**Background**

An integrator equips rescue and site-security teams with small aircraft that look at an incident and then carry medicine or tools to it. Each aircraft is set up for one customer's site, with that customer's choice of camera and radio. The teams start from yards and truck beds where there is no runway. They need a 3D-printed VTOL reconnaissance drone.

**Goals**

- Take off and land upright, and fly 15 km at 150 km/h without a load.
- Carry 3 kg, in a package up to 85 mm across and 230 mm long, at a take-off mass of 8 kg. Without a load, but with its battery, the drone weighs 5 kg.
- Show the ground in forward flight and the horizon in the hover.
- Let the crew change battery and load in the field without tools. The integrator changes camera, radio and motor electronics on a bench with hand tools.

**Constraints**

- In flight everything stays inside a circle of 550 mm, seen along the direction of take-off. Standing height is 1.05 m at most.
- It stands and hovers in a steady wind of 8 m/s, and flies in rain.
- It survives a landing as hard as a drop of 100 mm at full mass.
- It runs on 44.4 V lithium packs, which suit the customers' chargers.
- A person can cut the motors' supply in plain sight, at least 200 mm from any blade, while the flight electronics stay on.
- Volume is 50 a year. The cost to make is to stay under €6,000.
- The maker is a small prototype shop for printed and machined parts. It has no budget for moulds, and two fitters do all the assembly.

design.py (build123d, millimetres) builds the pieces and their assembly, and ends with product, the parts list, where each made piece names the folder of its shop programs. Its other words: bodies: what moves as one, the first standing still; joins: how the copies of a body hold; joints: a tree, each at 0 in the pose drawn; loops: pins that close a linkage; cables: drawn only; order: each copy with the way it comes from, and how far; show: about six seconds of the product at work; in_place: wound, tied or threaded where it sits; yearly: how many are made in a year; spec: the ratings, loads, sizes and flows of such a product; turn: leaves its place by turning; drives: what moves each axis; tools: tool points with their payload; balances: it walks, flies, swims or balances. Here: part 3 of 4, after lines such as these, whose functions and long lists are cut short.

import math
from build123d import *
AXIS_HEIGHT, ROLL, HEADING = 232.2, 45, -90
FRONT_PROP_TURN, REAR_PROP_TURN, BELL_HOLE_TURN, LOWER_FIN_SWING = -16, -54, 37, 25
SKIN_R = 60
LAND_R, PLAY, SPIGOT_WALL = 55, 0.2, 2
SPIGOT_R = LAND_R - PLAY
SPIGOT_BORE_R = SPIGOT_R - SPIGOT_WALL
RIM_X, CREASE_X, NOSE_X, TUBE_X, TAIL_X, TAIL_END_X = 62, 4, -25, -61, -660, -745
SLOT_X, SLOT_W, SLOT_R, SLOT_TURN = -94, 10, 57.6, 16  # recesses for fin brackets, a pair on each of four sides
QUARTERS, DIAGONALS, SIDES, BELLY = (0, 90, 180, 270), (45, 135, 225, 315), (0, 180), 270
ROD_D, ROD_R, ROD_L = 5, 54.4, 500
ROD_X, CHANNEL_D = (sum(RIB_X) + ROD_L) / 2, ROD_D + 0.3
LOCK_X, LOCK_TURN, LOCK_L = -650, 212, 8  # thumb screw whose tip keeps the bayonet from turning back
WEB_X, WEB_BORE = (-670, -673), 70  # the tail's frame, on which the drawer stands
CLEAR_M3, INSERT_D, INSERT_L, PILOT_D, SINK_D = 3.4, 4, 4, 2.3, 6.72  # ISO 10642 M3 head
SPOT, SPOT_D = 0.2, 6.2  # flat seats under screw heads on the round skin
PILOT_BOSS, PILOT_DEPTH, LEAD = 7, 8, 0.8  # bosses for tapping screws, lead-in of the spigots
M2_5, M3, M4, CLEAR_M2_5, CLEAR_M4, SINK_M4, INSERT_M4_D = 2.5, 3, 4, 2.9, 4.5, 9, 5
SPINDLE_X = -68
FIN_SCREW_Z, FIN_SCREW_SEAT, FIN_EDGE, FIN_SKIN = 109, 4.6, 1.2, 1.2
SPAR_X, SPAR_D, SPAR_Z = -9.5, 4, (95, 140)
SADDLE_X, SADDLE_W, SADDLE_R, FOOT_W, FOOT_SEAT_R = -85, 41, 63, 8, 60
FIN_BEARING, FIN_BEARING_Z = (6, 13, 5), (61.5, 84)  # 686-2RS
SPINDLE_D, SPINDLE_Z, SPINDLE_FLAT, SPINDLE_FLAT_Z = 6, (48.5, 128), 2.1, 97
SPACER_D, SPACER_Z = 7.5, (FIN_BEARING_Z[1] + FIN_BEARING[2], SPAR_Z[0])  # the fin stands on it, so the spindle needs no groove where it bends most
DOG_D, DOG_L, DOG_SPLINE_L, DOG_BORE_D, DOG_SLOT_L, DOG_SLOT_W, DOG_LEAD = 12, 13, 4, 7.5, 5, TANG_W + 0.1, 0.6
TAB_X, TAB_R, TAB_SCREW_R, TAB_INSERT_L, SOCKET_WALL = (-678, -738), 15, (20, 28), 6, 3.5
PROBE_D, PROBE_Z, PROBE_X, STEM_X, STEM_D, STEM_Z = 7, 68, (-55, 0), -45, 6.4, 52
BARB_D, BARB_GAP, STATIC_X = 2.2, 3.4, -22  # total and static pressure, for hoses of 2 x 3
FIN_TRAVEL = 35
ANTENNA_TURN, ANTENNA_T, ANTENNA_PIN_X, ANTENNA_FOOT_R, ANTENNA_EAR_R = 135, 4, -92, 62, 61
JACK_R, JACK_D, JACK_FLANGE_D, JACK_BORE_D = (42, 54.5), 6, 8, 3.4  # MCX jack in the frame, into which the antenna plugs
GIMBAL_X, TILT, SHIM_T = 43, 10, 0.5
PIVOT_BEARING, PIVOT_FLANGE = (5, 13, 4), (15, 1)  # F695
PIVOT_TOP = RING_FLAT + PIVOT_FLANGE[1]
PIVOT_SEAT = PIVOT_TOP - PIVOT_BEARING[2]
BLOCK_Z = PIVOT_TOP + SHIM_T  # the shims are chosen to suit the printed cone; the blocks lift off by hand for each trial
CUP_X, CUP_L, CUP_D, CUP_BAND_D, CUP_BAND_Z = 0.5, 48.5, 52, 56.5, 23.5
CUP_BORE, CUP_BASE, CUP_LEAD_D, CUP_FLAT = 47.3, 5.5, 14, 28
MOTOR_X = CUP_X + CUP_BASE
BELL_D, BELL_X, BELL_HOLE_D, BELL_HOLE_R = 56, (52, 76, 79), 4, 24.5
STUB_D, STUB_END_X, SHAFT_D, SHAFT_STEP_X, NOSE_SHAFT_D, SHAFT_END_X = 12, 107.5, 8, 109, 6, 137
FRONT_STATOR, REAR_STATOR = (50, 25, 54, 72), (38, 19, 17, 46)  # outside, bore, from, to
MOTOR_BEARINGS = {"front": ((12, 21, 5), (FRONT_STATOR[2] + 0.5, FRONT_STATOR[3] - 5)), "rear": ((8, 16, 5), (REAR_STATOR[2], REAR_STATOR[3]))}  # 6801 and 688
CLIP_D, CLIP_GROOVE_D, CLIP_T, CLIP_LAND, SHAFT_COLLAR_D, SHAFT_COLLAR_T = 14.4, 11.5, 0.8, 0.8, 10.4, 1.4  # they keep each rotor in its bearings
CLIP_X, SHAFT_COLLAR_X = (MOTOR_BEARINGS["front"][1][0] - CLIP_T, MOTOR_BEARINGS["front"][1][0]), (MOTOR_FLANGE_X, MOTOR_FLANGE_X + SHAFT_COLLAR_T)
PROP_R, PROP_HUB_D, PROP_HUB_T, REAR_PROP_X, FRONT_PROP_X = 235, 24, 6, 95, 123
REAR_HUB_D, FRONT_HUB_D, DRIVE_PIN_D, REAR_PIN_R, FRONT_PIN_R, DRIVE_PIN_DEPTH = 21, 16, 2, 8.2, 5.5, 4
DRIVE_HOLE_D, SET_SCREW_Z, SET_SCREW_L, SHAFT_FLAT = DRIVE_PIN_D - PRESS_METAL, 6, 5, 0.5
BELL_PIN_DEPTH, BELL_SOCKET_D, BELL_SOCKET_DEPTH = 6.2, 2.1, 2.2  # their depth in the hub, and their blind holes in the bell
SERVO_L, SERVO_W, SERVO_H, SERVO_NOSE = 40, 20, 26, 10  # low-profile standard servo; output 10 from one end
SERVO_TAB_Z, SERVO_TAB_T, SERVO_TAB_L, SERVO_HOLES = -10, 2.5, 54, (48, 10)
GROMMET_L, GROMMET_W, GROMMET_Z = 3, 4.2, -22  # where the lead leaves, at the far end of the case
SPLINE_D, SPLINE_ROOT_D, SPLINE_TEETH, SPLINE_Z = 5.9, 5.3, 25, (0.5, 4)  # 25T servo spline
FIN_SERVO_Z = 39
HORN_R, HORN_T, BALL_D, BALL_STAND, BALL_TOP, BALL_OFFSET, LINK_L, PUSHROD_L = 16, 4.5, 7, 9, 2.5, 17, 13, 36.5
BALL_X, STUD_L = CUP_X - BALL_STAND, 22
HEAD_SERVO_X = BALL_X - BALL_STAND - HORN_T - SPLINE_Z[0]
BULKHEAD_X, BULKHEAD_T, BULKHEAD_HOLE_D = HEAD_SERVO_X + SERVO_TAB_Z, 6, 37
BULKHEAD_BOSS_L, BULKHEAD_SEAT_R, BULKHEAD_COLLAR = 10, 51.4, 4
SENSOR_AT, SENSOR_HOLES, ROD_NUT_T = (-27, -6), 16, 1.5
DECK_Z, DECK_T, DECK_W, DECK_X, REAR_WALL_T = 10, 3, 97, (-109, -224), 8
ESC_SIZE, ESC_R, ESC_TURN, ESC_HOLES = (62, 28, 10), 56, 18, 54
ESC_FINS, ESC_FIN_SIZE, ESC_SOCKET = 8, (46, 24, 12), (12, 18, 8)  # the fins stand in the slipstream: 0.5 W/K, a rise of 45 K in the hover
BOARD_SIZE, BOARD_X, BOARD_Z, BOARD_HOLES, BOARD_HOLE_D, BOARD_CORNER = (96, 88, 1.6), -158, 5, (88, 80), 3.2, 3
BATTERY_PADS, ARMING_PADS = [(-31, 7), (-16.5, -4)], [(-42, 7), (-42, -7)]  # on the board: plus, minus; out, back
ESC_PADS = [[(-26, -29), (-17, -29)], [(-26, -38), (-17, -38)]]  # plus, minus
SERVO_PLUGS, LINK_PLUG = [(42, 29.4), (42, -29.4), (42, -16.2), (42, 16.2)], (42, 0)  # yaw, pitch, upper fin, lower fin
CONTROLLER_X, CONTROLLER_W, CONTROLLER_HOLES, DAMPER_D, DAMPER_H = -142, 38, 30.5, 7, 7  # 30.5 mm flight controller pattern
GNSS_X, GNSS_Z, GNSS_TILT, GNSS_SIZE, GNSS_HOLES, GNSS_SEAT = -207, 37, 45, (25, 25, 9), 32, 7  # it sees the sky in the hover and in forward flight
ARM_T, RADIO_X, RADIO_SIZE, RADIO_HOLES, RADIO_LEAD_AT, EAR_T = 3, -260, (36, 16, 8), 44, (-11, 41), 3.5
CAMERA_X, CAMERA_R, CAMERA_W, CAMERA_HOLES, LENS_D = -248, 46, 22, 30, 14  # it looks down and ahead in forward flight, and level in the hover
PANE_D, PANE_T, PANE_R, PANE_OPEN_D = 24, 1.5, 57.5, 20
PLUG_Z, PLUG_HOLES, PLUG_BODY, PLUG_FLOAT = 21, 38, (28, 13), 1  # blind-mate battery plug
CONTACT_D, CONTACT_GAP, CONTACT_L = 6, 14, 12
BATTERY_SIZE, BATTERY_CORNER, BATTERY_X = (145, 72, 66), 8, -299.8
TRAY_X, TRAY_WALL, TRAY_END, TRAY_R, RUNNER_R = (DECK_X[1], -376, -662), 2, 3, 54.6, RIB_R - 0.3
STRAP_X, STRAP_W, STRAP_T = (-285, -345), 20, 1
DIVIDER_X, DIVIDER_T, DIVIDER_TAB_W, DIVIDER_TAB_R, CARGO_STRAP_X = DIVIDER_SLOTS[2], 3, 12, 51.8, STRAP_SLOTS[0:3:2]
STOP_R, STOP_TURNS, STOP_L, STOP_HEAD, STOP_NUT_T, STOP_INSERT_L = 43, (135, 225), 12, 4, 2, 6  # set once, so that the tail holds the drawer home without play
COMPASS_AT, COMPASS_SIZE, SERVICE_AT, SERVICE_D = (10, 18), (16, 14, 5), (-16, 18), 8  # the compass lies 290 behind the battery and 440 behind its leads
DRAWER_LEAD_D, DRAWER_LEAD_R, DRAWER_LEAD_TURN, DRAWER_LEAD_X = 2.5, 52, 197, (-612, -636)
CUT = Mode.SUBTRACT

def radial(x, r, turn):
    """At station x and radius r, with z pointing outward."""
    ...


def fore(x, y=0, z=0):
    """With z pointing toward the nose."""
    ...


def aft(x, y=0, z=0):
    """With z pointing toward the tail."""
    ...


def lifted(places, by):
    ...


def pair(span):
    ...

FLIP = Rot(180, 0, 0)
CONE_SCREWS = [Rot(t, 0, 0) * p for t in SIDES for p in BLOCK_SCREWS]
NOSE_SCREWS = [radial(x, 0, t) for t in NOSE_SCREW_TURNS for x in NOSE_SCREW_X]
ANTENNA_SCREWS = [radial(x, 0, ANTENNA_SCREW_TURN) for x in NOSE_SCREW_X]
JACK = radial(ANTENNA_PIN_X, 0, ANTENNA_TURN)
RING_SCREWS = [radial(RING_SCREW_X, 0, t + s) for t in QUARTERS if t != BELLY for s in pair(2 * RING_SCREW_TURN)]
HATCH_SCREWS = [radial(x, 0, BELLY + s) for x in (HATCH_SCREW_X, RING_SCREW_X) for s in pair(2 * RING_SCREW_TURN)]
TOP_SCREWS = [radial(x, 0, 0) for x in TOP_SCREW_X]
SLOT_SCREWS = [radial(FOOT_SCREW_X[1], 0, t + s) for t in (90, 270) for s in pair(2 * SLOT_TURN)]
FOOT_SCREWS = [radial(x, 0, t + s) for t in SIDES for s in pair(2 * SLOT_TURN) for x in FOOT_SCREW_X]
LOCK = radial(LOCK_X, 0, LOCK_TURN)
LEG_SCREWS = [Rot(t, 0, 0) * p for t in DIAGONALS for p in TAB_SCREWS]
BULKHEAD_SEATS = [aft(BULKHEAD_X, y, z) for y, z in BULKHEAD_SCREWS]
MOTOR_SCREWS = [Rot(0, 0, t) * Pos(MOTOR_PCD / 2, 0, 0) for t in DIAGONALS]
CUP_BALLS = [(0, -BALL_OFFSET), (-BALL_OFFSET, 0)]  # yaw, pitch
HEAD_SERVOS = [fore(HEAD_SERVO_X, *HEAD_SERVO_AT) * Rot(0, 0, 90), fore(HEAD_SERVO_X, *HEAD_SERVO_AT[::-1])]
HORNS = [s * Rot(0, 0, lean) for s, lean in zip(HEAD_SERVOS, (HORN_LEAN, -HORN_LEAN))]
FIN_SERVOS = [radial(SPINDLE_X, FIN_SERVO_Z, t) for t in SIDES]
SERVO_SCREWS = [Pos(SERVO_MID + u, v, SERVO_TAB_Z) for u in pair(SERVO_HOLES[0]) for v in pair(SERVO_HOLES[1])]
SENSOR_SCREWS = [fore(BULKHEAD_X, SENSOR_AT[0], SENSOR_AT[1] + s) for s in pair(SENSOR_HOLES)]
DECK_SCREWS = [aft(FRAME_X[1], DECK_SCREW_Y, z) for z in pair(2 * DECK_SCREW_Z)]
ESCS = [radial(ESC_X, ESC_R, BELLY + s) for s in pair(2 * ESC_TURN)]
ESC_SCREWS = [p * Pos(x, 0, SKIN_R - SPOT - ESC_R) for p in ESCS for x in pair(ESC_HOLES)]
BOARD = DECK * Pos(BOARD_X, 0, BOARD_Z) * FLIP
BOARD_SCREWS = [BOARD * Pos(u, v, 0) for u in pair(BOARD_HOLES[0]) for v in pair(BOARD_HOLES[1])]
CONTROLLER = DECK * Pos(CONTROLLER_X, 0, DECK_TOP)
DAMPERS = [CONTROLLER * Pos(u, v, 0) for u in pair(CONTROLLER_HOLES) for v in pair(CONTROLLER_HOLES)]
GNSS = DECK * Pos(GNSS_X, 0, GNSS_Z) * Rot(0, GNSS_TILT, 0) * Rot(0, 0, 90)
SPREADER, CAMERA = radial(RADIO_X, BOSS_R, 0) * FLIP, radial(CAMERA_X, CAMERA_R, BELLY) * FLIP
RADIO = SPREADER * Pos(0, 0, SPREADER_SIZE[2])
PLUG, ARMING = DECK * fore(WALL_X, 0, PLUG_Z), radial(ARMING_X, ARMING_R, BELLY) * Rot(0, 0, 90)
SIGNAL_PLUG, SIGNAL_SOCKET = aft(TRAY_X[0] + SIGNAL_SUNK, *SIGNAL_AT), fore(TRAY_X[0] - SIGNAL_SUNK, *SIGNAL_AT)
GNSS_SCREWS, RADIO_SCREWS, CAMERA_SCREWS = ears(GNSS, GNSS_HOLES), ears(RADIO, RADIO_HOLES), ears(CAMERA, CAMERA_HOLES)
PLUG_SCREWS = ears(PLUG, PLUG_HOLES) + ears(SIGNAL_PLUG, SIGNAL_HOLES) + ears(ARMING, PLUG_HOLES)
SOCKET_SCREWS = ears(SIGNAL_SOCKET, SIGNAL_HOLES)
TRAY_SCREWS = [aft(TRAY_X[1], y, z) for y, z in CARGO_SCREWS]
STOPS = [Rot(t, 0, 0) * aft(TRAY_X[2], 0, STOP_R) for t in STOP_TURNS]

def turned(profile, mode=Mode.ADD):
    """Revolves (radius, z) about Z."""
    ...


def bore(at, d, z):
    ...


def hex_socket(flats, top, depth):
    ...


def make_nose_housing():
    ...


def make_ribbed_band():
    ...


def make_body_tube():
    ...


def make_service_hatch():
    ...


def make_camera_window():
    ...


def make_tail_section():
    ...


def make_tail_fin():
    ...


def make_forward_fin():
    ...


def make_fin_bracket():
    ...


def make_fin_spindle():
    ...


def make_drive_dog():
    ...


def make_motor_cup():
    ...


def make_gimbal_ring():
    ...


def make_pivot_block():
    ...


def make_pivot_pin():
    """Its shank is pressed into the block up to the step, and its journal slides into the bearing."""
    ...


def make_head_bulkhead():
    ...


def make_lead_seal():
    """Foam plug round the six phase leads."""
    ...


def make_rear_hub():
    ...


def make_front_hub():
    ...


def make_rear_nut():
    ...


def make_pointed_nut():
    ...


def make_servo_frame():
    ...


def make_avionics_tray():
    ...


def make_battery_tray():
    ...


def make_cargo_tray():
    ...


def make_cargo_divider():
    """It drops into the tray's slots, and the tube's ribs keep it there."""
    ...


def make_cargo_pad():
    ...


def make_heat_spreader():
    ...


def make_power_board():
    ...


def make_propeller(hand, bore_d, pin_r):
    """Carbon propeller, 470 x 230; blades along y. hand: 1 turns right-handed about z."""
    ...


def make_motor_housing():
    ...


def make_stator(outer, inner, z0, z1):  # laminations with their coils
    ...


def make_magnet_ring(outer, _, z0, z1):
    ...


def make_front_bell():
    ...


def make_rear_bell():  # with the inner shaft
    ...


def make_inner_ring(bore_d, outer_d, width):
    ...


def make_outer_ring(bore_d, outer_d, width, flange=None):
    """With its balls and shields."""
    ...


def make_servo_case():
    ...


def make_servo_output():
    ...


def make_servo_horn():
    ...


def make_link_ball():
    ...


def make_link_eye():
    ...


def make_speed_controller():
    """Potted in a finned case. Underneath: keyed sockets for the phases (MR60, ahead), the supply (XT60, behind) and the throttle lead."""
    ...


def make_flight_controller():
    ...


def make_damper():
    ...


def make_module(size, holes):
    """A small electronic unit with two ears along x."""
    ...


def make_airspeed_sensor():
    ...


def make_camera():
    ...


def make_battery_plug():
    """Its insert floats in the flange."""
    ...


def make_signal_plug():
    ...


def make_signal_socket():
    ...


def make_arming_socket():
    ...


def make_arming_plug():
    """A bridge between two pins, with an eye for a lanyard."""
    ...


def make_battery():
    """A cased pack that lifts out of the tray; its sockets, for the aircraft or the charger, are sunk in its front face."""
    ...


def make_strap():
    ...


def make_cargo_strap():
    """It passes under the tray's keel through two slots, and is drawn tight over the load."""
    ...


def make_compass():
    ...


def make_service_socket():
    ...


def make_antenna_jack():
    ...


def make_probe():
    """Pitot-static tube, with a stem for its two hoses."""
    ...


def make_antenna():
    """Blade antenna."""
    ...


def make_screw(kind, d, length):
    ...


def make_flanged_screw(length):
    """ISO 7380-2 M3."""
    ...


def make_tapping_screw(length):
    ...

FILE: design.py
def make_shoulder_screw():
    shoulder, r = PIVOT_TOP - CUP_FLAT, PIVOT_BEARING[0] / 2
    with BuildPart() as p:
        turned([(0, -shoulder - 4), (1.6, -shoulder - 4), (2, -shoulder - 3.6), (2, -shoulder), (r, -shoulder), (r, 0), (3.6, 0), (3.6, 1.2), (3.3, 1.5), (0, 1.5)])
        hex_socket(2.5, 1.5, 2)
    return p.part


def make_set_screw(length):
    with BuildPart() as p:
        turned([(0, -length), (1.4, -length), (2, 0.6 - length), (2, 0), (0, 0)])
        hex_socket(2, 0, 2)
    return p.part


def make_nut(d, flats, height):
    face, corner, bevel = 0.48 * flats, 0.6 * flats, 0.07 * flats
    with BuildPart() as p:
        with BuildSketch():
            RegularPolygon(flats / 2, 6, major_radius=False)
            Circle(d / 2, mode=CUT)
        extrude(amount=height)
        turned([(0, 0), (face, 0), (corner, bevel), (corner, height - bevel), (face, height), (0, height)], Mode.INTERSECT)
    return p.part


def make_pin(d, length):
    lead = d / 10
    with BuildPart() as p:
        turned([(0, 0), (d / 2 - lead, 0), (d / 2, lead), (d / 2, length - lead), (d / 2 - lead, length), (0, length)])
    return p.part


def make_tube(outer, inner, z):
    """Insert, spacer, shim, clip, collar, carbon rod or threaded rod."""
    with BuildPart() as p:
        turned([(inner / 2, z[0]), (outer / 2, z[0]), (outer / 2, z[1]), (inner / 2, z[1])])
    return p.part


def make_thumb_screw():
    with BuildPart() as p:
        turned([(0, -LOCK_L), (1.2, -LOCK_L), (2, 0.8 - LOCK_L), (2, 0), (5.6, 0), (6, 0.4), (6, 4.6), (5.6, 5), (0, 5)])
        bore([Rot(0, 0, t) * Pos(6.2, 0, 0) for t in range(0, 360, 20)], 1.2, (0, 5))
    return p.part


# ================================================================ where each copy lies, in the drone's own frame
ATTITUDE = Rot(0, 0, HEADING) * Rot(ROLL, 0, 0)
POSE = Pos(0, 0, AXIS_HEIGHT) * ATTITUDE
HERE = Location()
REAR_ROTOR, FRONT_ROTOR = Rot(REAR_PROP_TURN, 0, 0) * fore(0), Rot(FRONT_PROP_TURN, 0, 0) * fore(0)
TOWERS = [radial(SPINDLE_X, 0, t) for t in SIDES]
SWINGS = [HERE, Rot(0, 0, LOWER_FIN_SWING)]
FINS = [t * s for t, s in zip(TOWERS, SWINGS)]
FIN_OUTPUTS = lifted(FINS, FIN_SERVO_Z)
PIVOTS = [radial(GIMBAL_X, 0, t) for t in (0, 180, 90, 270)]  # yaw pair, pitch pair
HORN_BALLS = [s * Pos(-HORN_R, 0, BALL_X - HEAD_SERVO_X) for s in HORNS]
BALLS = HORN_BALLS + [aft(BALL_X, y, z) for y, z in CUP_BALLS]
ROD_WAYS = [tuple((horn.position - cup.position).normalized()) for horn, cup in zip(BALLS, BALLS[2:])]  # from the cup toward the horn
EYES = [Location(Plane(b.position, x_dir=Vector(w) * s, z_dir=(1, 0, 0))) for b, w, s in zip(BALLS, ROD_WAYS * 2, (-1, -1, 1, 1))]
FRAME_INSERTS = lifted(FOOT_SCREWS + SLOT_SCREWS + RING_SCREWS + HATCH_SCREWS, SPIGOT_R - 0.1) + lifted(NOSE_SCREWS + ANTENNA_SCREWS, SPIGOT_BORE_R - PLAY - 0.1)
AT = {
    "Carbon rod": [Rot(t, 0, 0) * aft(ROD_X, 0, ROD_R) for t in DIAGONALS],
    "Tail fin": [Rot(t, 0, 0) for t in DIAGONALS],
    "Fin bracket": [Rot(t, 0, 0) for t in SIDES],
    "Fin spar": [f * Pos(SPAR_X, 0, SPAR_Z[0]) for f in FINS],
    "Fin bearing": [t * Pos(0, 0, z) for t in TOWERS for z in FIN_BEARING_Z],
    "Spindle spacer": FINS,
    "Fin screw": [f * Pos(0, -FIN_SCREW_SEAT, FIN_SCREW_Z) * Rot(90, 0, 0) for f in FINS],
    "Drive dog": lifted(FIN_OUTPUTS, SPLINE_Z[0]),
    "Dog screw": lifted(FIN_OUTPUTS, SPLINE_Z[0] + DOG_SPLINE_L),
    "Servo case": HEAD_SERVOS + FIN_SERVOS,
    "Servo output": HORNS + FIN_OUTPUTS,
    "Servo screw": lifted([s * h for s in HEAD_SERVOS + FIN_SERVOS for h in SERVO_SCREWS], SERVO_TAB_T),
    "Servo horn": lifted(HORNS, SPLINE_Z[0]),
    "Horn screw": lifted(HORNS, SPLINE_Z[0] + HORN_T),
    "Link ball": BALLS,
    "Link screw": lifted(BALLS, BALL_TOP),
    "Pushrod": [e * Pos((PUSHROD_L + STUD_L) / 2, 0, 0) * Rot(0, 90, 0) for e in EYES[2:]],
    "Rod nut": [e * Pos(LINK_L, 0, 0) * Rot(0, 90, 0) for e in EYES],
    "Pivot bearing": lifted(PIVOTS, PIVOT_SEAT),
    "Pivot block": PIVOTS[:2],
    "Pivot pin": lifted(PIVOTS[:2], BLOCK_Z),
    "Pivot shim": lifted(PIVOTS[:2], PIVOT_TOP),
    "Shoulder screw": lifted(PIVOTS[2:], PIVOT_TOP),
    "Block screw": CONE_SCREWS,
    "Motor screw": [fore(CUP_X) * s * FLIP for s in MOTOR_SCREWS],
    "Front motor bearing": [fore(x) for x in MOTOR_BEARINGS["front"][1]],
    "Rear motor bearing": [fore(x) for x in MOTOR_BEARINGS["rear"][1]],
    "Drive pin": [r * Pos(0, y, x - DRIVE_PIN_DEPTH) for r, x, d in ((REAR_ROTOR, REAR_PROP_X, REAR_PIN_R), (FRONT_ROTOR, FRONT_PROP_X, FRONT_PIN_R)) for y in pair(2 * d)]
    + [REAR_ROTOR * Pos(0, y, BELL_X[2] + BELL_PIN_DEPTH) * FLIP for y in pair(2 * REAR_PIN_R)],
    "Set screw": [FRONT_ROTOR * Pos(SHAFT_FLAT - NOSE_SHAFT_D / 2 - SET_SCREW_L, 0, SHAFT_STEP_X + SET_SCREW_Z) * Rot(0, -90, 0)],
    "Nose insert": BULKHEAD_SEATS,
    "Bulkhead screw": lifted(BULKHEAD_SEATS, BULKHEAD_T),
    "Sensor screw": SENSOR_SCREWS,
    "Frame insert": FRAME_INSERTS,
    "Tray insert": lifted(TOP_SCREWS, SPIGOT_R - 0.1) + DAMPERS,
    "Tab insert": LEG_SCREWS,
    "Tab screw": lifted(LEG_SCREWS, TAB_X[1] - TAIL_END_X),
    "Skin screw": lifted(RING_SCREWS + TOP_SCREWS, SKIN_R - SPOT) + lifted(SLOT_SCREWS, SLOT_R),
    "Bracket screw": lifted(FOOT_SCREWS, FOOT_SEAT_R),
    "Nose screw": lifted(NOSE_SCREWS, SKIN_R - SPOT),
    "Hatch screw": lifted(HATCH_SCREWS, SKIN_R - SPOT),
    "Antenna screw": lifted(ANTENNA_SCREWS, ANTENNA_EAR_R),
    "Lock insert": lifted([LOCK], SKIN_R - 2 * SPOT - 0.1),
    "Thumb screw": lifted([LOCK], SKIN_R - 2 * SPOT),
    "Speed controller": ESCS,
    "Controller screw": ESC_SCREWS,
    "Deck screw": lifted(DECK_SCREWS, DECK_T),
    "Board screw": lifted(BOARD_SCREWS, BOARD_SIZE[2]),
    "Damper": DAMPERS,
    "Damper screw": lifted(DAMPERS, DAMPER_H + 1.6),
    "Module screw": lifted(GNSS_SCREWS + RADIO_SCREWS, EAR_T),
    "Plug screw": lifted(PLUG_SCREWS, 2),
    "Socket screw": lifted(SOCKET_SCREWS, 2),
    "Tray screw": lifted(TRAY_SCREWS, TRAY_END),
    "Battery strap": [Pos(x, 0, 0) for x in STRAP_X],
    "Cargo pad": [aft(TRAY_X[1] - TRAY_END), fore(DIVIDER_X)],
    "Cargo strap": [Pos(x, 0, 0) for x in CARGO_STRAP_X],
    "Stop insert": STOPS,
    "Stop nut": STOPS,
    "Stop screw": lifted(STOPS, TRAY_X[2] - WEB_X[0] - STOP_HEAD),
    "Camera screw": lifted(CAMERA_SCREWS, EAR_T),
}


def copies(name, piece):
    return [POSE * place * piece for place in AT[name]]


if __name__ == "__main__":
    insert, tapping = make_tube(INSERT_D, 3, (-INSERT_L, 0)), make_tapping_screw(9.5)
    m3x6, m3x8, m3x10, m3x12 = (make_screw("button", M3, length) for length in (6, 8, 10, 12))
    fin, spindle, eye, set_screw = make_forward_fin(), make_fin_spindle(), make_link_eye(), make_set_screw(SET_SCREW_L)
    assembly = Compound(children=[
        POSE * make_body_tube(),  # Body tube-1
        POSE * make_nose_housing(),  # Nose housing-1
        POSE * make_ribbed_band(),  # Ribbed band-1
        POSE * make_tail_section(),  # Tail section-1
        POSE * make_service_hatch(),  # Service hatch-1
        POSE * radial(CAMERA_X, PANE_R, BELLY) * make_camera_window(),  # Camera window-1
        *copies("Tail fin", make_tail_fin()),  # Tail fin
        *copies("Carbon rod", make_tube(ROD_D, 0, (0, ROD_L))),  # Carbon rod
        POSE * make_probe(),  # Airspeed probe-1
        POSE * Rot(ANTENNA_TURN, 0, 0) * make_antenna(),  # Blade antenna-1
        POSE * JACK * make_antenna_jack(),  # Antenna jack-1
        *[POSE * place * fin for place in FINS],  # Forward fin
        *[POSE * place * spindle for place in FINS],  # Fin spindle
        *copies("Fin spar", make_tube(SPAR_D, 0, (0, SPAR_Z[1] - SPAR_Z[0]))),  # Fin spar
        *copies("Fin bracket", make_fin_bracket()),  # Fin bracket
        *copies("Fin bearing", make_outer_ring(*FIN_BEARING)),  # Fin bearing outer
        *copies("Fin bearing", make_inner_ring(*FIN_BEARING)),  # Fin bearing inner
        *copies("Spindle spacer", make_tube(SPACER_D, SPINDLE_D + 0.1, SPACER_Z)),  # Spindle spacer
        *copies("Fin screw", m3x8),  # Fin screw, thread lock
        *copies("Drive dog", make_drive_dog()),  # Drive dog
        *copies("Dog screw", make_flanged_screw(6)),  # Dog screw
        *copies("Servo case", make_servo_case()),  # Servo case
        *copies("Servo output", make_servo_output()),  # Servo output
        *copies("Servo screw", tapping),  # Servo screw
        *copies("Servo horn", make_servo_horn()),  # Servo horn
        *copies("Horn screw", m3x6),  # Horn screw, thread lock
        *copies("Link ball", make_link_ball()),  # Link ball
        *[POSE * place * eye for place in EYES],  # Link eye
        *copies("Link screw", make_screw("cap", 3, 16)),  # Link screw, thread lock
        *copies("Pushrod", make_tube(3, 0, (-STUD_L, 0))),  # Pushrod
        *copies("Rod nut", make_nut(M3, 5.5, ROD_NUT_T)),  # Rod nut
        POSE * make_head_bulkhead(),  # Head bulkhead-1
        POSE * fore(BULKHEAD_X - BULKHEAD_T) * make_lead_seal(),  # Lead seal-1
        POSE * aft(BULKHEAD_X - BULKHEAD_T, *SENSOR_AT) * make_airspeed_sensor(),  # Airspeed sensor-1
        POSE * fore(GIMBAL_X) * make_gimbal_ring(),  # Gimbal ring-1
        POSE * fore(CUP_X) * make_motor_cup(),  # Motor cup-1
        *copies("Pivot bearing", make_outer_ring(*PIVOT_BEARING, PIVOT_FLANGE)),  # Pivot bearing outer
        *copies("Pivot bearing", make_inner_ring(*PIVOT_BEARING)),  # Pivot bearing inner
        *copies("Pivot block", make_pivot_block()),  # Pivot block
        *copies("Pivot pin", make_pivot_pin()),  # Pivot pin
        *copies("Pivot shim", make_tube(7, 5.1, (0, SHIM_T))),  # Pivot shim
        *copies("Shoulder screw", make_shoulder_screw()),  # Shoulder screw
        *copies("Block screw", make_screw("cap", M2_5, 6)),  # Block screw, thread lock
        *copies("Motor screw", make_screw("sunk", 4, 10)),  # Motor screw, thread lock
        POSE * fore(0) * make_motor_housing(),  # Motor housing-1
        POSE * fore(0) * make_stator(*FRONT_STATOR),  # Front motor stator-1
        POSE * fore(0) * make_stator(*REAR_STATOR),  # Rear motor stator-1
        POSE * REAR_ROTOR * make_magnet_ring(*FRONT_STATOR),  # Front motor rotor-1
        POSE * FRONT_ROTOR * make_magnet_ring(*REAR_STATOR),  # Rear motor rotor-1
        POSE * REAR_ROTOR * make_front_bell(),  # Front motor bell-1
        POSE * FRONT_ROTOR * make_rear_bell(),  # Rear motor bell-1
        POSE * REAR_ROTOR * make_tube(CLIP_D, CLIP_GROOVE_D, CLIP_X),  # Front motor clip-1
        POSE * FRONT_ROTOR * make_tube(SHAFT_COLLAR_D, SHAFT_D, SHAFT_COLLAR_X),  # Rear motor collar-1
        *copies("Front motor bearing", make_outer_ring(*MOTOR_BEARINGS["front"][0])),  # Front motor bearing outer
        *copies("Front motor bearing", make_inner_ring(*MOTOR_BEARINGS["front"][0])),  # Front motor bearing inner
        *copies("Rear motor bearing", make_outer_ring(*MOTOR_BEARINGS["rear"][0])),  # Rear motor bearing outer
        *copies("Rear motor bearing", make_inner_ring(*MOTOR_BEARINGS["rear"][0])),  # Rear motor bearing inner
        POSE * REAR_ROTOR * Pos(0, 0, BELL_X[2]) * make_rear_hub(),  # Rear hub-1
        POSE * REAR_ROTOR * Pos(0, 0, REAR_PROP_X) * make_propeller(1, STUB_D, REAR_PIN_R),  # Rear propeller-1
        POSE * REAR_ROTOR * Pos(0, 0, REAR_PROP_X + PROP_HUB_T) * make_rear_nut(),  # Rear nut, thread lock-1
        POSE * FRONT_ROTOR * Pos(0, 0, SHAFT_STEP_X) * make_front_hub(),  # Front hub-1
        POSE * FRONT_ROTOR * Pos(0, 0, FRONT_PROP_X) * make_propeller(-1, NOSE_SHAFT_D, FRONT_PIN_R),  # Front propeller-1
        POSE * FRONT_ROTOR * Pos(0, 0, FRONT_PROP_X + PROP_HUB_T) * make_pointed_nut(),  # Pointed nut, thread lock-1
        *copies("Drive pin", make_pin(DRIVE_PIN_D, 8)),  # Drive pin
        *copies("Set screw", set_screw),  # Set screw, thread lock
        POSE * make_servo_frame(),  # Servo frame-1
        *copies("Speed controller", make_speed_controller()),  # Speed controller
        POSE * make_avionics_tray(),  # Avionics tray-1
        POSE * BOARD * make_power_board(),  # Power board-1
        POSE * CONTROLLER * Pos(0, 0, DAMPER_H) * make_flight_controller(),  # Flight controller-1
        *copies("Damper", make_damper()),  # Damper
        POSE * GNSS * make_module(GNSS_SIZE, GNSS_HOLES),  # Satellite receiver-1
        POSE * SPREADER * make_heat_spreader(),  # Heat spreader-1
        POSE * RADIO * make_module(RADIO_SIZE, RADIO_HOLES),  # Radio-1
        POSE * PLUG * make_battery_plug(),  # Battery plug-1
        POSE * SIGNAL_PLUG * make_signal_plug(),  # Signal plug-1
        POSE * SIGNAL_SOCKET * make_signal_socket(),  # Signal socket-1
        POSE * ARMING * make_arming_socket(),  # Arming socket-1
        POSE * ARMING * make_arming_plug(),  # Arming plug-1
        POSE * make_battery_tray(),  # Battery tray-1
        POSE * Pos(BATTERY_X, 0, 0) * make_battery(),  # Battery-1
        *copies("Battery strap", make_strap()),  # Battery strap
        POSE * make_cargo_tray(),  # Cargo tray-1
        *copies("Cargo pad", make_cargo_pad()),  # Cargo pad
        POSE * CAMERA * make_camera(),  # Camera-1
        POSE * Pos(DIVIDER_X, 0, 0) * make_cargo_divider(),  # Cargo divider-1
        *copies("Cargo strap", make_cargo_strap()),  # Cargo strap
        POSE * aft(TRAY_X[2], *COMPASS_AT) * make_compass(),  # Compass-1
        POSE * aft(TRAY_X[2], *SERVICE_AT) * make_service_socket(),  # Service socket-1
        POSE * fore(TRAY_X[2] + TRAY_END, *SERVICE_AT) * make_nut(SERVICE_D, 13, 4),  # Socket nut-1
        *copies("Stop insert", make_tube(INSERT_M4_D, M4, (-STOP_INSERT_L, 0))),  # Stop insert
        *copies("Stop nut", make_nut(M4, 7, STOP_NUT_T)),  # Stop nut
        *copies("Stop screw", make_screw("cap", M4, STOP_L)),  # Stop screw
        *copies("Lock insert", make_tube(INSERT_M4_D, M4, (-INSERT_L, 0))),  # Lock insert
        *copies("Thumb screw", make_thumb_screw()),  # Thumb screw
        *copies("Nose insert", insert),  # Nose insert
        *copies("Frame insert", insert),  # Frame insert
        *copies("Tray insert", insert),  # Tray insert
        *copies("Tab insert", make_tube(INSERT_D, M3, (-TAB_INSERT_L, 0))),  # Tab insert
        *copies("Bulkhead screw", m3x10),  # Bulkhead screw, thread lock
        *copies("Tab screw", m3x12),  # Tab screw, thread lock
        *copies("Skin screw", m3x10),  # Skin screw, thread lock
        *copies("Bracket screw", m3x10),  # Bracket screw, thread lock
        *copies("Nose screw", make_screw("sunk", 3, 12)),  # Nose screw, thread lock
        *copies("Hatch screw", m3x10),  # Hatch screw, thread lock
        *copies("Antenna screw", m3x12),  # Antenna screw, thread lock
        *copies("Sensor screw", m3x10),  # Sensor screw, thread lock
        *copies("Controller screw", m3x10),  # Controller screw, thread lock
        *copies("Damper screw", m3x6),  # Damper screw, thread lock
        *copies("Deck screw", tapping),  # Deck screw
        *copies("Board screw", tapping),  # Board screw
        *copies("Module screw", tapping),  # Module screw
        *copies("Socket screw", tapping),  # Socket screw
        *copies("Plug screw", tapping),  # Plug screw
        *copies("Tray screw", tapping),  # Tray screw
        *copies("Camera screw", tapping),  # Camera screw
    ])


# ================================================================ product
def point(*xyz):
    return [round(v, 3) for v in (POSE * Pos(*xyz)).position]


def way(*xyz):
    return [round(v, 6) for v in (ATTITUDE * Pos(Vector(xyz).normalized())).position]


def z_way(place):
    return way(*Plane(place).z_dir)


LOCKED = [f"{name} screw" for name in ("Link", "Motor", "Block", "Set", "Fin", "Horn", "Controller", "Sensor", "Damper", "Bracket", "Nose", "Skin", "Hatch", "Antenna", "Tab", "Bulkhead")]
LOCKED += ["Rear nut", "Pointed nut"]  # with medium thread lock; each is also handed so that a slipping propeller would tighten it


def named(name):
    return f"{name}, thread lock" if name in LOCKED else name


def some(name, *numbers):
    return [f"{named(name)}-{k}" for k in numbers or range(1, len(AT[name]) + 1)]


def put(names, direction=None, travel=60):
    names = [names] if isinstance(names, str) else names
    return {"put": names, "from": direction, "travel": travel} if direction else {"put": names}


def each(name, *numbers, travel=60):
    """One step for each copy, along its own axis."""
    return [put(some(name, k), z_way(AT[name][k - 1]), travel) for k in numbers or range(1, len(AT[name]) + 1)]


def thread(male, d, pitch, start, end):
    return {"male": male, "d": d, "pitch": pitch, "from": list(start), "to": list(end)}


def made(name, material, finish):
    return {"folder": name.lower().replace(" ", "_"), "material": material, "finish": finish}


def lead(d, colour, *stops, ends=("fuselage", "fuselage")):
    """A cable through (place, direction) pairs; its first point lies on ends[0]."""
    return {"d": d, "finish": colour, "through": [[ends[k > 0], point(*at), way(*along)] for k, (at, along) in enumerate(stops)]}


def cores(d, colours, row, *stops):
    """Cores side by side; at the last stop, the plug, they lie along row."""
    side, last, rows = Vector(row), Vector(stops[-1][1]).normalized(), []
    for at, along in reversed(stops):
        ahead = Vector(along).normalized()
        side, last = side - (last + ahead) * (side.dot(ahead) / (1 + last.dot(ahead))), ahead
        rows.insert(0, (Vector(at), side, along))
    return [lead(d, colour, *[(at + side * ((k - (len(colours) - 1) / 2) * d), along) for at, side, along in rows]) for k, colour in enumerate(colours)]


def on(place, *xyz):
    return tuple((place * Pos(*xyz)).position)


def on_board(u, v, height=0):
    return on(BOARD, u, v, BOARD_SIZE[2] + height)


FORE, AFT = way(1, 0, 0), way(-1, 0, 0)
BLACK, DARK_METAL, ANODISED = "#1c1e22 plastic", "#202226 paint", "#202226 anodised"
MOTOR = "coaxial brushless outrunner motor unit 44.4 V, 2 x 1400 W, 240 rpm/V, sensorless, with fan and varnished windings"
SERVO = "low-profile digital servo 7.4 V, 3.2 N m, 4.5 A at stall, metal gears 300:1, with potentiometer"
PRINTED = ["Body tube", "Service hatch", "Nose housing", "Ribbed band", "Tail section", "Tail fin", "Forward fin", "Fin bracket", "Head bulkhead", "Servo frame", "Avionics tray",
           "Battery tray", "Cargo tray"]
STANDARD = {
    "INSERT M3x4": ["Nose insert", "Frame insert", "Tray insert"], "INSERT M3x6": ["Tab insert"], "INSERT M4x4": ["Lock insert"], "INSERT M4x6": ["Stop insert"],
    "ISO7380 M3x12": ["Tab screw", "Antenna screw"], "ISO7380 M3x10": ["Bulkhead screw", "Sensor screw", "Skin screw", "Bracket screw", "Hatch screw", "Controller screw"],
    "ISO7380 M3x8": ["Fin screw"], "ISO7380 M3x6": ["Horn screw", "Damper screw"], "ISO4762 M2.5x6": ["Block screw"], "ISO10642 M3x12": ["Nose screw"], "ISO10642 M4x10": ["Motor screw"],
    "ISO4762 M3x16": ["Link screw"], "ISO4762 M4x12": ["Stop screw"], "ISO4026 M4x5": ["Set screw"], "ISO4035 M3": ["Rod nut"], "ISO4035 M4": ["Stop nut"], "ISO4035 M8x1": ["Socket nut"],
    f"ROD M3x{STUD_L}": ["Pushrod"], "ISO2338 2x8": ["Drive pin"],
    "TAPPING 2.9x9.5": ["Servo screw", "Deck screw", "Board screw", "Module screw", "Socket screw", "Plug screw", "Tray screw", "Camera screw"]}
MOTOR_FIXED = ["Motor housing-1", "Front motor stator-1", "Rear motor stator-1", *some("Front motor bearing outer", 1, 2), *some("Rear motor bearing outer", 1, 2)]
MOTOR_FRONT = ["Front motor bell-1", "Front motor rotor-1", "Front motor clip-1", *some("Front motor bearing inner", 1, 2)]
MOTOR_REAR = ["Rear motor bell-1", "Rear motor rotor-1", "Rear motor collar-1", *some("Rear motor bearing inner", 1, 2)]
PITCH_AXIS, YAW_AXIS = way(0, 1, 0), way(0, 0, 1)
GIMBAL_GAIN = (GIMBAL_X - BALL_X) / HORN_R  # at mid travel; it grows by a seventh toward the ends
SERVO_RATED, SERVO_PEAK, SERVO_SPEED = 1.5, 3.2, 400
PROP_SPEED = 9400 * 360 // 60


def fin_body(k):
    return [f"{named(n)}-{k}" for n in ("Forward fin", "Fin spindle", "Fin spar", "Spindle spacer", "Fin screw", "Drive dog", "Dog screw")] + [
        f"Servo output-{k + 2}", *some("Fin bearing inner", 2 * k - 1, 2 * k)]


def servo_steps(k):
    out = z_way(AT["Servo case"][k - 1])
    return [put([f"Servo case-{k}", f"Servo output-{k}"], out), *each("Servo screw", *range(4 * k - 3, 4 * k + 1))]


def linkage_steps(k):
    along, back = way(*ROD_WAYS[k - 1]), way(*-Vector(ROD_WAYS[k - 1]))
    return [{"group": f"rod {k}", "steps": [put(f"Pushrod-{k}"), *[step for n, side in ((k + 2, back), (k, along)) for step in (
                put(f"Rod nut-{n}", side, 25), put([f"Link eye-{n}", f"Link ball-{n}"], side, 25))]]},
            *servo_steps(k), *each("Servo horn", k), *each("Horn screw", k), put(f"@rod {k}", FORE), put(some("Link screw", k), FORE)]


def tower_steps(k):
    """The spindle slides through both bearings; its shoulder holds it one way, the fin on its spacer the other."""
    out, inward = z_way(TOWERS[k - 1]), z_way(TOWERS[k - 1] * FLIP)
    lower, upper = ([f"Fin bearing outer-{n}", f"Fin bearing inner-{n}"] for n in (2 * k - 1, 2 * k))
    return [{"group": f"fin {k}", "steps": [put(f"Forward fin-{k}"), put(f"Fin spar-{k}", inward, 150)]},
            {"group": f"tower {k}", "steps": [put(f"Fin bracket-{k}"), put(lower, inward, 25), put(upper, out, 25), put(f"Fin spindle-{k}", inward, 90),
                                              *each("Spindle spacer", k), put(f"@fin {k}", out, 90), *each("Fin screw", k)]},
            put(f"@tower {k}", out), *each("Bracket screw", *range(4 * k - 3, 4 * k + 1))]


def moves(names, *legs):
    """By several straight moves, each a direction and a length, from its place outward."""
    return {"put": names, "path": [[round(length * v, 3) for v in direction] for direction, length in legs]}


X, Y, Z, BACK, LEFT, UNDER = (1, 0, 0), (0, 1, 0), (0, 0, 1), (-1, 0, 0), (0, -1, 0), (0, 0, -1)
RED, DARK, GREY, ORANGE, YELLOW = "red rubber", "black rubber", "grey rubber", "orange rubber", "yellow rubber"
BATTERY_WIRE_D, ESC_WIRE_D, PHASE_D, SERVO_CORE_D = 5.5, 4, 3.4, 1.3  # 8, 4 and 2.5 mm2, 22 AWG
PHASES = [(3.6 * math.sin(a), 3.6 * math.cos(a)) for a in map(math.radians, (150, 90, 30))]
ESC_LEAD_BOWS = [[[((-188, 13, 25), (-1, 2, -2)), ((-196, 17, -7), (-1, -1, -4)), ((-187, 26, -30), (4, 5, -1))],
                  [((-187, 11, 19), (-3, 0, -4)), ((-191, 9, -13), (0, 4, -5)), ((-180, 30, -19), (1, 4, 2))]],
                 [[((-169, 12, 17), (2, -1, -3)), ((-168, 22, -10), (-2, 3, -1)), ((-175, 35, -4), (0, 3, 4))],
                  [((-168, 10, 26), (1, 0, -2)), ((-166, 3, 9), (-2, -1, -5)), ((-178, 12, -3), (-1, 2, 0))]]]
ESC_MOUTH, ESC_DEPTH, RIM, BESIDE = 9, -ESC_SIZE[2] - ESC_SOCKET[2] / 2, CONTROLLER_W / 2, 5.5


def servo_lead(k, *stops):
    """Minus, plus and signal, from the grommet to the plug on the board."""
    case = AT["Servo case"][k]
    start = (on(case, SERVO_NOSE - SERVO_L - GROMMET_L, 0, GROMMET_Z), tuple(-Plane(case).x_dir))
    return cores(SERVO_CORE_D, (DARK, RED, ORANGE), Z, start, *stops, (on_board(*SERVO_PLUGS[k], 11), LEFT))


def to_controller(u, v):
    """Into the socket at that place on the flight controller's rim."""
    inward = (-math.copysign(1, u), 0, 0) if abs(u) > abs(v) else (0, 0, -math.copysign(1, v))
    return on(CONTROLLER, u, v, DAMPER_H + 3.8), inward

def along_drawer(x):
    return on(radial(x, DRAWER_LEAD_R, DRAWER_LEAD_TURN), 0, 0, 0), BACK


# Supply rails
#   Battery, 44.4 V (50.4 full): its own protection trips at 150 A. It docks on the blind-mate plug, from which 8 mm2 leads run to the power board.
#   Motors, 44.4 V: 37 A in the hover, 55 A in the cruise, 80 A in a dash with full cargo, 110 A peak (2 x 55 A, the limit set in the controllers; 2.2 N m a shaft).
#     Board, 8 mm2 loop through the arming plug, shunts, 4 mm2 leads to the two 60 A speed controllers, and three 2.5 mm2 phase leads from each to its motor.
#     No brakes or encoders: the controllers sense the windings. The radio stops the drives; pulling the arming plug parts the motors from the battery in plain sight.
#   Auxiliary, 44.4 V, 5 A at most: taken off ahead of the arming plug through a 10 A fuse, so that the avionics start and are checked with the motors dead.
#   7.4 V, 5 A, four times: one converter on the board for each servo (2.1 A at its rated torque, 4.5 A at stall); three-core leads with 10 A VH plugs carry supply and signal.
#   5 V, 2 A: converter on the board, eight-core lead to the flight controller (also four servo signals, current and voltage). Its other sockets take the two throttle leads,
#     the air-data sensor, the satellite receiver, the radio, the battery's data and, through the signal plug, the compass and the service socket. The camera hangs on the radio.
CABLES = [
    *[lead(BATTERY_WIRE_D, colour, (on(PLUG, u, 0, 8), X), ((BOARD_X + pad[0] - 16, -PLUG_Z, -pad[1]), X), (on(BOARD, *pad, 0), Y))
      for colour, u, pad in zip((RED, DARK), pair(CONTACT_GAP), BATTERY_PADS)],
    *[lead(BATTERY_WIRE_D, RED, (on_board(*pad), Y), (on(ARMING, -u, 0, -PILOT_DEPTH - 7), Y)) for u, pad in zip(pair(CONTACT_GAP), ARMING_PADS)],
    # the speed controllers' leads lie in service loops, and are plugged with the hatch held 30 off its seat
    *[lead(ESC_WIRE_D, colour, (on_board(*pad), Y), *bow, (on(esc, -ESC_MOUTH - 8, v, ESC_DEPTH), X), (on(esc, -ESC_MOUTH, v, ESC_DEPTH), X))
      for esc, pads, bows in zip(ESCS, ESC_PADS, ESC_LEAD_BOWS) for colour, pad, v, bow in zip((RED, DARK), pads, (3.6, -3.6), bows)],
    *[lead(PHASE_D, colour, ((MOTOR_X, y, side * z), BACK), ((BULKHEAD_X + BULKHEAD_COLLAR, y, side * z), BACK), ((BULKHEAD_X - BULKHEAD_T, y, side * z), BACK),
           ((-58 + y, y, side * z), BACK), ((-71 + y, 21 + y / 2, side * (5 + 3 * k)), (0.4, 1, 0.2 * side)), ((-84 + y, 42, side * (8.5 + 4.5 * k)), BACK),
           (on(esc, ESC_MOUTH + 8, side * 4.5 * (1 - k), ESC_DEPTH), BACK), (on(esc, ESC_MOUTH, side * 4.5 * (1 - k), ESC_DEPTH), BACK), ends=("head", "fuselage"))
      for esc, side in zip(ESCS, (-1, 1)) for k, ((z, y), colour) in enumerate(zip(PHASES, (DARK, YELLOW, RED)))],
    *servo_lead(0, ((-51, 31, -35.5), BACK), ((-68, 26, -29), (-1, -0.1, 0.1)), ((-106, 20, -29.4), BACK)),
    *servo_lead(1, ((-51, -35.5, 30), (-1, 0, -0.3)), ((-78, -33, 16), (-1, 0.5, -0.4)), ((-88, -8, 9), Y), ((-90, 12, 11), (-0.3, 1, 0.3)), ((-107, 20, 27), (-1, -0.1, 0.3))),
    *[core for k, side in ((2, 1), (3, -1)) for core in servo_lead(k, ((-105, 4, side * 17), Y), ((-110.5, 16, side * 16.5), BACK))],
    lead(3, GREY, (on_board(*LINK_PLUG, 6), Y), ((-106, 12.6, 0), X), ((-96, 2.6, 1), LEFT), ((-110, -23.8, 5.5), BACK), to_controller(RIM, BESIDE)),
    *[lead(1.5, GREY, (on(esc, 0, 0, ESC_DEPTH), tuple(-Plane(esc).z_dir)), ((-134, 14, s * 7), X), ((-124, 22, s * 7), Y), ((-114, 30, s * 6), X), ((-104, 6, s * 6), LEFT), ((-108, -17, s * 14), (-0.6, -0.5, s)),
           ((-129, -23.8, s * 28), BACK), to_controller(BESIDE, s * RIM)) for esc, s in zip(ESCS, (-1, 1))],
    lead(1.5, GREY, ((BULKHEAD_X - BULKHEAD_T - 6, SENSOR_AT[0] - 4, SENSOR_AT[1] - 7), BACK), ((-85, -26, -10), BACK), to_controller(RIM, -BESIDE)),
    lead(1.5, GREY, (on(GNSS, 0, -GNSS_SIZE[1] / 2, GNSS_SIZE[2] / 2), (1, 1, 0)), ((-178, -26, 3), (1, 0.1, 0.2)), to_controller(-RIM, BESIDE)),
    lead(1.5, GREY, (on(PLUG, 0, 0, 4), X), ((-190, -22, 0), X), to_controller(-RIM, -BESIDE)),
    lead(2.5, GREY, (on(SIGNAL_PLUG, -5, 0, -PILOT_DEPTH - 1), X), ((-186, -20, -36), (1, -0.2, 0.2)), ((-160, -23.8, -31), X), to_controller(-BESIDE, -RIM)),
    lead(1.5, GREY, ((RADIO_X + RADIO_SIZE[0] / 2, -5.5, 41), X), ((-220, -11, 40), (1, -0.3, 0)), ((-203, -17, 38), (1, -0.2, -0.2)), ((-158, -23.8, 29), X), to_controller(-BESIDE, RIM)),
    lead(1.5, GREY, ((CAMERA_X + CAMERA_W / 2, CAMERA_R - 3, 7), X), ((-227, 42.5, 8), (1, 0, 0.3)), ((-221, 38, 20), (0, -0.5, 0.87)), ((-221, 20, 39), (0, -0.9, 0.45)),
         ((-228, 8, 42), (-1, -0.5, 0)), ((RADIO_X + RADIO_SIZE[0] / 2, 5.5, 42), BACK)),
    # aerial lead, which is plugged into the jack before the frame goes into the tube
    lead(1.5, DARK, ((RADIO_X + RADIO_SIZE[0] / 2, -5.5, 44), X), ((-220, -11, 42.5), (1, -0.3, 0)), ((-203, -18, 40), (1, -0.3, -0.2)), ((-160, -32, 22), (1, -0.1, -0.4)),
         ((-112, -28, -8), (1, 0.4, -0.6)), (on(JACK, 0, 0, JACK_R[0]), tuple(Plane(JACK).z_dir))),
    # in the drawer: along the keel to the service socket, and on to the compass
    lead(DRAWER_LEAD_D, GREY, (on(SIGNAL_SOCKET, 0, 0, -PILOT_DEPTH - 1), BACK), ((-300, 2, -43), (-1, 0.2, 0)), along_drawer(TRAY_X[1] + 12), along_drawer(DRAWER_LEAD_X[0]),
         (on(radial(DRAWER_LEAD_X[1], 38, DRAWER_LEAD_TURN), 0, 0, 0), (-0.3, -0.3, 1)), ((-637, -10, 4), (0, -0.5, 1)), ((TRAY_X[2] + 8, *SERVICE_AT), BACK)),
    lead(1.5, GREY, ((TRAY_X[2] + 8, SERVICE_AT[0], SERVICE_AT[1] + 2), X), ((-648, -4, 27), (0, 1, 0.3)), ((TRAY_X[2] + TRAY_END, COMPASS_AT[0], COMPASS_AT[1] + 11), BACK),
         ((TRAY_X[2] - 3, COMPASS_AT[0], COMPASS_AT[1] + COMPASS_SIZE[1] / 2), (-0.5, 0, -1))),
    # silicone hoses from the probe to the air-data sensor: total and static pressure
    *[lead(3, "clear", ((STEM_X, y, STEM_Z), UNDER), ((STEM_X + 1 + 1.5 * s, y - 9, 43), LEFT), ((-54, -19 - 2 * s, 42.8), BACK), ((-72 + 2 * s, -20 - 2 * s, 14), UNDER),
           ((-57, SENSOR_AT[0], SENSOR_AT[1] + s * BARB_GAP), X), ((BULKHEAD_X - BULKHEAD_T - 10, SENSOR_AT[0], SENSOR_AT[1] + s * BARB_GAP), X)) for s, y in zip((1, -1), pair(BARB_GAP))],
]

product = {
    "name": "Coaxial VTOL tail-sitter reconnaissance drone",
    "yearly": 50,  # a prototype series
    "pieces": {
        **{name: made(name, "PA12", BLACK) for name in PRINTED},
        **{named(name): made(name, "aluminium 7075-T6", "aluminium") for name in ("Rear hub", "Front hub", "Rear nut", "Pointed nut", "Drive dog")},
        **{name: made(name, "aluminium 6061-T6", ANODISED) for name in ("Motor cup", "Gimbal ring", "Pivot block")},
        **{name: made(name, "aluminium 5052-H32", ANODISED) for name in ("Heat spreader", "Cargo divider")},
        "Fin spindle": made("Fin spindle", "stainless steel 420", "stainless steel"),
        "Pivot pin": made("Pivot pin", "stainless steel 303", "stainless steel"),
        "Camera window": made("Camera window", "acrylic", "clear"),
        **{name: made(name, "foam", "black plastic") for name in ("Cargo pad", "Lead seal")},
        "Power board": made("Power board", "FR4", "green plastic"),
        **{named(name): {"bought": code} for code, names in STANDARD.items() for name in names},
        "Motor housing": {"bought": MOTOR, "finish": DARK_METAL, "material": "aluminium", "grams": 67,
                          "threads": [thread(False, 4, 0.7, (Pos(0, 0, MOTOR_X) * s).position, (Pos(0, 0, MOTOR_X + 5) * s).position) for s in MOTOR_SCREWS]},
        "Front motor stator": {"bought": MOTOR, "finish": "copper", "grams": 175},
        "Rear motor stator": {"bought": MOTOR, "finish": "copper", "grams": 164},
        "Front motor rotor": {"bought": MOTOR, "finish": "steel", "grams": 20},
        "Rear motor rotor": {"bought": MOTOR, "finish": "steel", "grams": 22},
        "Front motor bell": {"bought": MOTOR, "finish": "#7d8a92 paint", "grams": 91, "threads": [thread(True, STUB_D, 1, (0, 0, REAR_PROP_X + PROP_HUB_T - 1), (0, 0, STUB_END_X))]},
        "Rear motor bell": {"bought": MOTOR, "finish": "steel", "grams": 106, "threads": [{**thread(True, NOSE_SHAFT_D, 1, (0, 0, FRONT_PROP_X + PROP_HUB_T - 1), (0, 0, SHAFT_END_X)), "left": True}]},
        **{name: {"bought": MOTOR, "finish": "steel", "grams": 0.4} for name in ("Front motor clip", "Rear motor collar")},  # the collar is pressed on: a groove would notch the shaft
        **{f"{end} motor bearing {ring}": {"bought": MOTOR, "finish": "steel", "grams": grams} for end in ("Front", "Rear") for ring, grams in (("outer", 3.5), ("inner", 1.5))},
        "Front propeller": {"bought": "carbon propeller 470 x 230 mm, left-hand", "finish": "#33363b plastic", "material": "carbon fibre", "grams": 42},
        "Rear propeller": {"bought": "carbon propeller 470 x 230 mm, right-hand", "finish": "#33363b plastic", "material": "carbon fibre", "grams": 42},
        "Servo case": {"bought": SERVO, "finish": "#8c1f1f paint", "material": "aluminium", "grams": 56},
        "Servo output": {"bought": SERVO, "finish": "steel", "material": "steel", "grams": 5, "threads": [thread(False, 3, 0.5, (0, 0, SPLINE_Z[1]), (0, 0, -3))]},
        "Servo horn": {"bought": "servo horn 25T, 16 mm arm", "finish": DARK_METAL, "material": "aluminium", "grams": 3, "threads": [thread(False, 3, 0.5, (-HORN_R, 0, HORN_T), (-HORN_R, 0, 0))]},
        "Link ball": {"bought": "ball link M3 with stand-off ball", "finish": "blackened steel", "material": "steel", "grams": 1.6},
        "Link eye": {"bought": "ball link M3 with stand-off ball", "finish": "black plastic", "material": "PA6-GF30", "grams": 0.5, "threads": [thread(False, 3, 0.5, (LINK_L, 0, 0), (6.5, 0, 0))]},
        "Dog screw": {"bought": "flanged button screw ISO 7380-2 M3 x 6, thread lock", "finish": "blackened steel", "material": "steel", "grams": 0.6, "threads": [thread(True, M3, 0.5, (0, 0, 0), (0, 0, -6))]},
        "Shoulder screw": {"bought": "low-head shoulder screw 5 x 7, M4, thread lock", "finish": "stainless steel", "material": "stainless steel", "grams": 2,
                           "threads": [thread(True, 4, 0.7, (0, 0, CUP_FLAT - PIVOT_TOP), (0, 0, CUP_FLAT - PIVOT_TOP - 4))]},
        **{f"Pivot bearing {ring}": {"bought": "flanged ball bearing F695 5 x 13 x 4, shielded", "finish": "steel", "material": "bearing steel 100Cr6", "grams": grams} for ring, grams in (("outer", 2), ("inner", 0.7))},
        "Pivot shim": {"bought": "shim ring 5 x 7 x 0.5", "finish": "stainless steel", "material": "stainless steel", "grams": 0.1},
        **{f"Fin bearing {ring}": {"bought": "ball bearing 686-2RS 6 x 13 x 5, sealed", "finish": "steel", "material": "bearing steel 100Cr6", "grams": grams} for ring, grams in (("outer", 2), ("inner", 0.7))},
        "Spindle spacer": {"bought": "spacer sleeve 6.1 x 7.5 x 6", "finish": "stainless steel", "material": "stainless steel", "grams": 0.7},
        "Thumb screw": {"bought": "knurled thumb screw M4 x 8 with nylon locking patch", "finish": "blackened steel", "material": "steel", "grams": 5,
                        "threads": [thread(True, M4, 0.7, (0, 0, 0), (0, 0, -LOCK_L))]},
        "Carbon rod": {"bought": "pultruded carbon rod 5 x 500", "finish": "black plastic", "material": "carbon fibre", "grams": 15},
        "Fin spar": {"bought": "pultruded carbon rod 4 x 45", "finish": "black plastic", "material": "carbon fibre", "grams": 1},
        "Speed controller": {"bought": "brushless speed controller 12S 52 V 60 A, 80 A peak, potted in a finned case", "finish": DARK_METAL, "material": "aluminium", "grams": 68,
                             "threads": [thread(False, 3, 0.5, (x, 0, 0), (x, 0, -7)) for x in pair(ESC_HOLES)]},
        "Flight controller": {"bought": "flight controller 5 V 1.5 W with gyroscope and accelerometer, varnished", "finish": "#1d3f7a plastic", "grams": 12},
        "Damper": {"bought": "rubber damper M3 male-female 7 x 7", "finish": "black rubber", "material": "rubber", "grams": 1,
                   "threads": [thread(True, 3, 0.5, (0, 0, 0), (0, 0, -4)), thread(False, 3, 0.5, (0, 0, DAMPER_H), (0, 0, 2))]},
        "Satellite receiver": {"bought": "satellite receiver 5 V 0.3 W", "finish": "#c9c2b0 plastic", "grams": 15},
        "Compass": {"bought": "three-axis compass 5 V 0.05 W, potted", "finish": "black plastic", "grams": 3},
        "Radio": {"bought": "control, telemetry and video radio 2.4 GHz with encoder, 5 V 4 W", "finish": "aluminium", "grams": 22},
        "Blade antenna": {"bought": "blade antenna 2.4 GHz with screwed foot and MCX plug", "finish": BLACK, "material": "PA6-GF30", "grams": 6},
        "Antenna jack": {"bought": "MCX panel jack", "finish": "brass", "material": "brass", "grams": 2},
        "Airspeed probe": {"bought": "pitot-static tube 7 x 55", "finish": DARK_METAL, "material": "aluminium", "grams": 5},
        "Airspeed sensor": {"bought": "air-data sensor 5 V 0.02 W, differential and barometric, with two ports", "finish": "black plastic", "grams": 4,
                            "threads": [thread(False, 3, 0.5, (0, v, 0), (0, v, 5.5)) for v in pair(SENSOR_HOLES)]},
        "Arming socket": {"bought": "two-pole panel socket 60 V 150 A", "finish": "black plastic", "material": "PA6", "grams": 18},
        "Arming plug": {"bought": "anti-spark arming plug 60 V 150 A", "finish": "#b02a22 plastic", "material": "PA6", "grams": 18},
        "Camera": {"bought": "camera module 5 V 2 W", "finish": "black plastic", "grams": 24},
        "Battery": {"bought": "lithium polymer battery 12S 44.4 V 5.5 Ah 25C, cased, with protection, balancer and thermistor", "finish": "#2f5fb0 plastic", "grams": 1500},
        "Battery strap": {"bought": "hook-and-loop strap 20 x 300", "finish": "#b02a22 plastic", "material": "fabric", "grams": 5},
        "Cargo strap": {"bought": "hook-and-loop strap 20 x 400", "finish": "#b02a22 plastic", "material": "fabric", "grams": 6},
        "Battery plug": {"bought": "floating blind-mate battery plug 60 V 150 A with two data pins", "finish": "black plastic", "material": "PA6", "grams": 20},
        "Signal plug": {"bought": "blind-mate signal plug, 8 poles, 1 A", "finish": "black plastic", "material": "PA6", "grams": 3},
        "Signal socket": {"bought": "floating blind-mate signal socket, 8 poles, 1 A", "finish": "black plastic", "material": "PA6", "grams": 3},
        "Service socket": {"bought": "M8 panel socket, 4 poles, for USB", "finish": "nickel", "material": "brass", "grams": 5, "threads": [thread(True, SERVICE_D, 1, (0, 0, -1), (0, 0, -8))]},
    },
    "bodies": {
        "fuselage": ["Body tube-1"],
        "gimbal ring": ["Gimbal ring-1", *some("Pivot bearing outer", 1, 2, 3, 4)],
        "head": ["Motor cup-1", *MOTOR_FIXED, *some("Motor screw"), *some("Shoulder screw"), *some("Pivot bearing inner", 3, 4), *some("Link ball", 3, 4), *some("Link screw", 3, 4)],
        "rear propeller": [*MOTOR_FRONT, "Rear hub-1", "Rear propeller-1", *some("Rear nut", 1), *some("Drive pin", 1, 2, 5, 6)],
        "front propeller": [*MOTOR_REAR, "Front hub-1", "Front propeller-1", *some("Pointed nut", 1), *some("Set screw"), *some("Drive pin", 3, 4)],
        **{f"{name} horn": [f"{named(n)}-{k}" for n in ("Servo output", "Servo horn", "Horn screw", "Link ball", "Link screw")] for k, name in ((1, "yaw"), (2, "pitch"))},
        **{f"{name} rod": [f"Pushrod-{k}", *some("Link eye", k, k + 2), *some("Rod nut", k, k + 2)] for k, name in ((1, "yaw"), (2, "pitch"))},
        "upper fin": fin_body(1), "lower fin": fin_body(2),
    },
    "joins": [
        *[[n, host, "press"] for name, host in (("Nose insert", "Nose housing-1"), ("Frame insert", "Servo frame-1"), ("Tray insert", "Avionics tray-1"),
                                                 ("Lock insert", "Body tube-1"), ("Stop insert", "Cargo tray-1")) for n in some(name)],
        *[[n, f"Tail fin-{k // 2 + 1}", "press"] for k, n in enumerate(some("Tab insert"))],
        *[[n, "Body tube-1", "glue"] for n in some("Carbon rod")],
        *[[f"Fin spar-{k}", f"Forward fin-{k}", "glue"] for k in (1, 2)],
        *[[f"Fin bearing outer-{k}", f"Fin bracket-{(k + 1) // 2}", "press"] for k in (1, 2, 3, 4)],
        *[[f"Pivot bearing outer-{k}", "Gimbal ring-1", "press"] for k in (1, 2, 3, 4)],
        *[[f"Pivot pin-{k}", f"Pivot block-{k}", "press"] for k in (1, 2)],
        *[[n, "Rear hub-1", "press"] for n in some("Drive pin", 1, 2, 5, 6)], *[[n, "Front hub-1", "press"] for n in some("Drive pin", 3, 4)],
        ["Cargo pad-1", "Cargo tray-1", "glue"], ["Cargo pad-2", "Cargo divider-1", "glue"], ["Compass-1", "Cargo tray-1", "glue"],
        *[[n, f"{load} tray-1", "tie"] for load in ("Battery", "Cargo") for n in some(f"{load} strap")],  # closed by hook and loop
        ["Airspeed probe-1", "Ribbed band-1", "glue"], ["Camera window-1", "Body tube-1", "glue"], ["Antenna jack-1", "Servo frame-1", "glue"], ["Lead seal-1", "Head bulkhead-1", "glue"],
        ["Arming plug-1", "Arming socket-1", "press"],  # held by its sprung contacts
    ],
    "joints": [
        {"name": "head yaw", "type": "hinge", "on": "fuselage", "moves": "gimbal ring", "at": point(GIMBAL_X, 0, 0), "axis": YAW_AXIS, "range": [-TILT, TILT]},
        {"name": "head pitch", "type": "hinge", "on": "gimbal ring", "moves": "head", "at": point(GIMBAL_X, 0, 0), "axis": PITCH_AXIS, "range": [-TILT, TILT]},
        {"name": "rear propeller", "type": "hinge", "on": "head", "moves": "rear propeller", "at": point(REAR_PROP_X, 0, 0), "axis": FORE},
        {"name": "front propeller", "type": "hinge", "on": "head", "moves": "front propeller", "at": point(FRONT_PROP_X, 0, 0), "axis": AFT},
        {"name": "upper fin", "type": "hinge", "on": "fuselage", "moves": "upper fin", "at": point(SPINDLE_X, 0, SKIN_R), "axis": z_way(TOWERS[0]), "range": [-FIN_TRAVEL, FIN_TRAVEL]},
        {"name": "lower fin", "type": "hinge", "on": "fuselage", "moves": "lower fin", "at": point(SPINDLE_X, 0, -SKIN_R), "axis": z_way(TOWERS[1]),
         "range": [-FIN_TRAVEL - LOWER_FIN_SWING, FIN_TRAVEL - LOWER_FIN_SWING]},
        *[{"name": f"{name} horn", "type": "hinge", "on": "fuselage", "moves": f"{name} horn", "at": point(*s.position), "axis": FORE} for name, s in zip(("yaw", "pitch"), HEAD_SERVOS)],
        *[{"name": f"{name} rod", "type": "ball", "on": f"{name} horn", "moves": f"{name} rod", "at": point(*b.position), "axis": FORE} for name, b in zip(("yaw", "pitch"), BALLS)],
    ],
    "loops": [{"between": [f"{name} rod", "head"], "type": "ball", "at": point(*b.position), "axis": FORE} for name, b in zip(("yaw", "pitch"), BALLS[2:])],
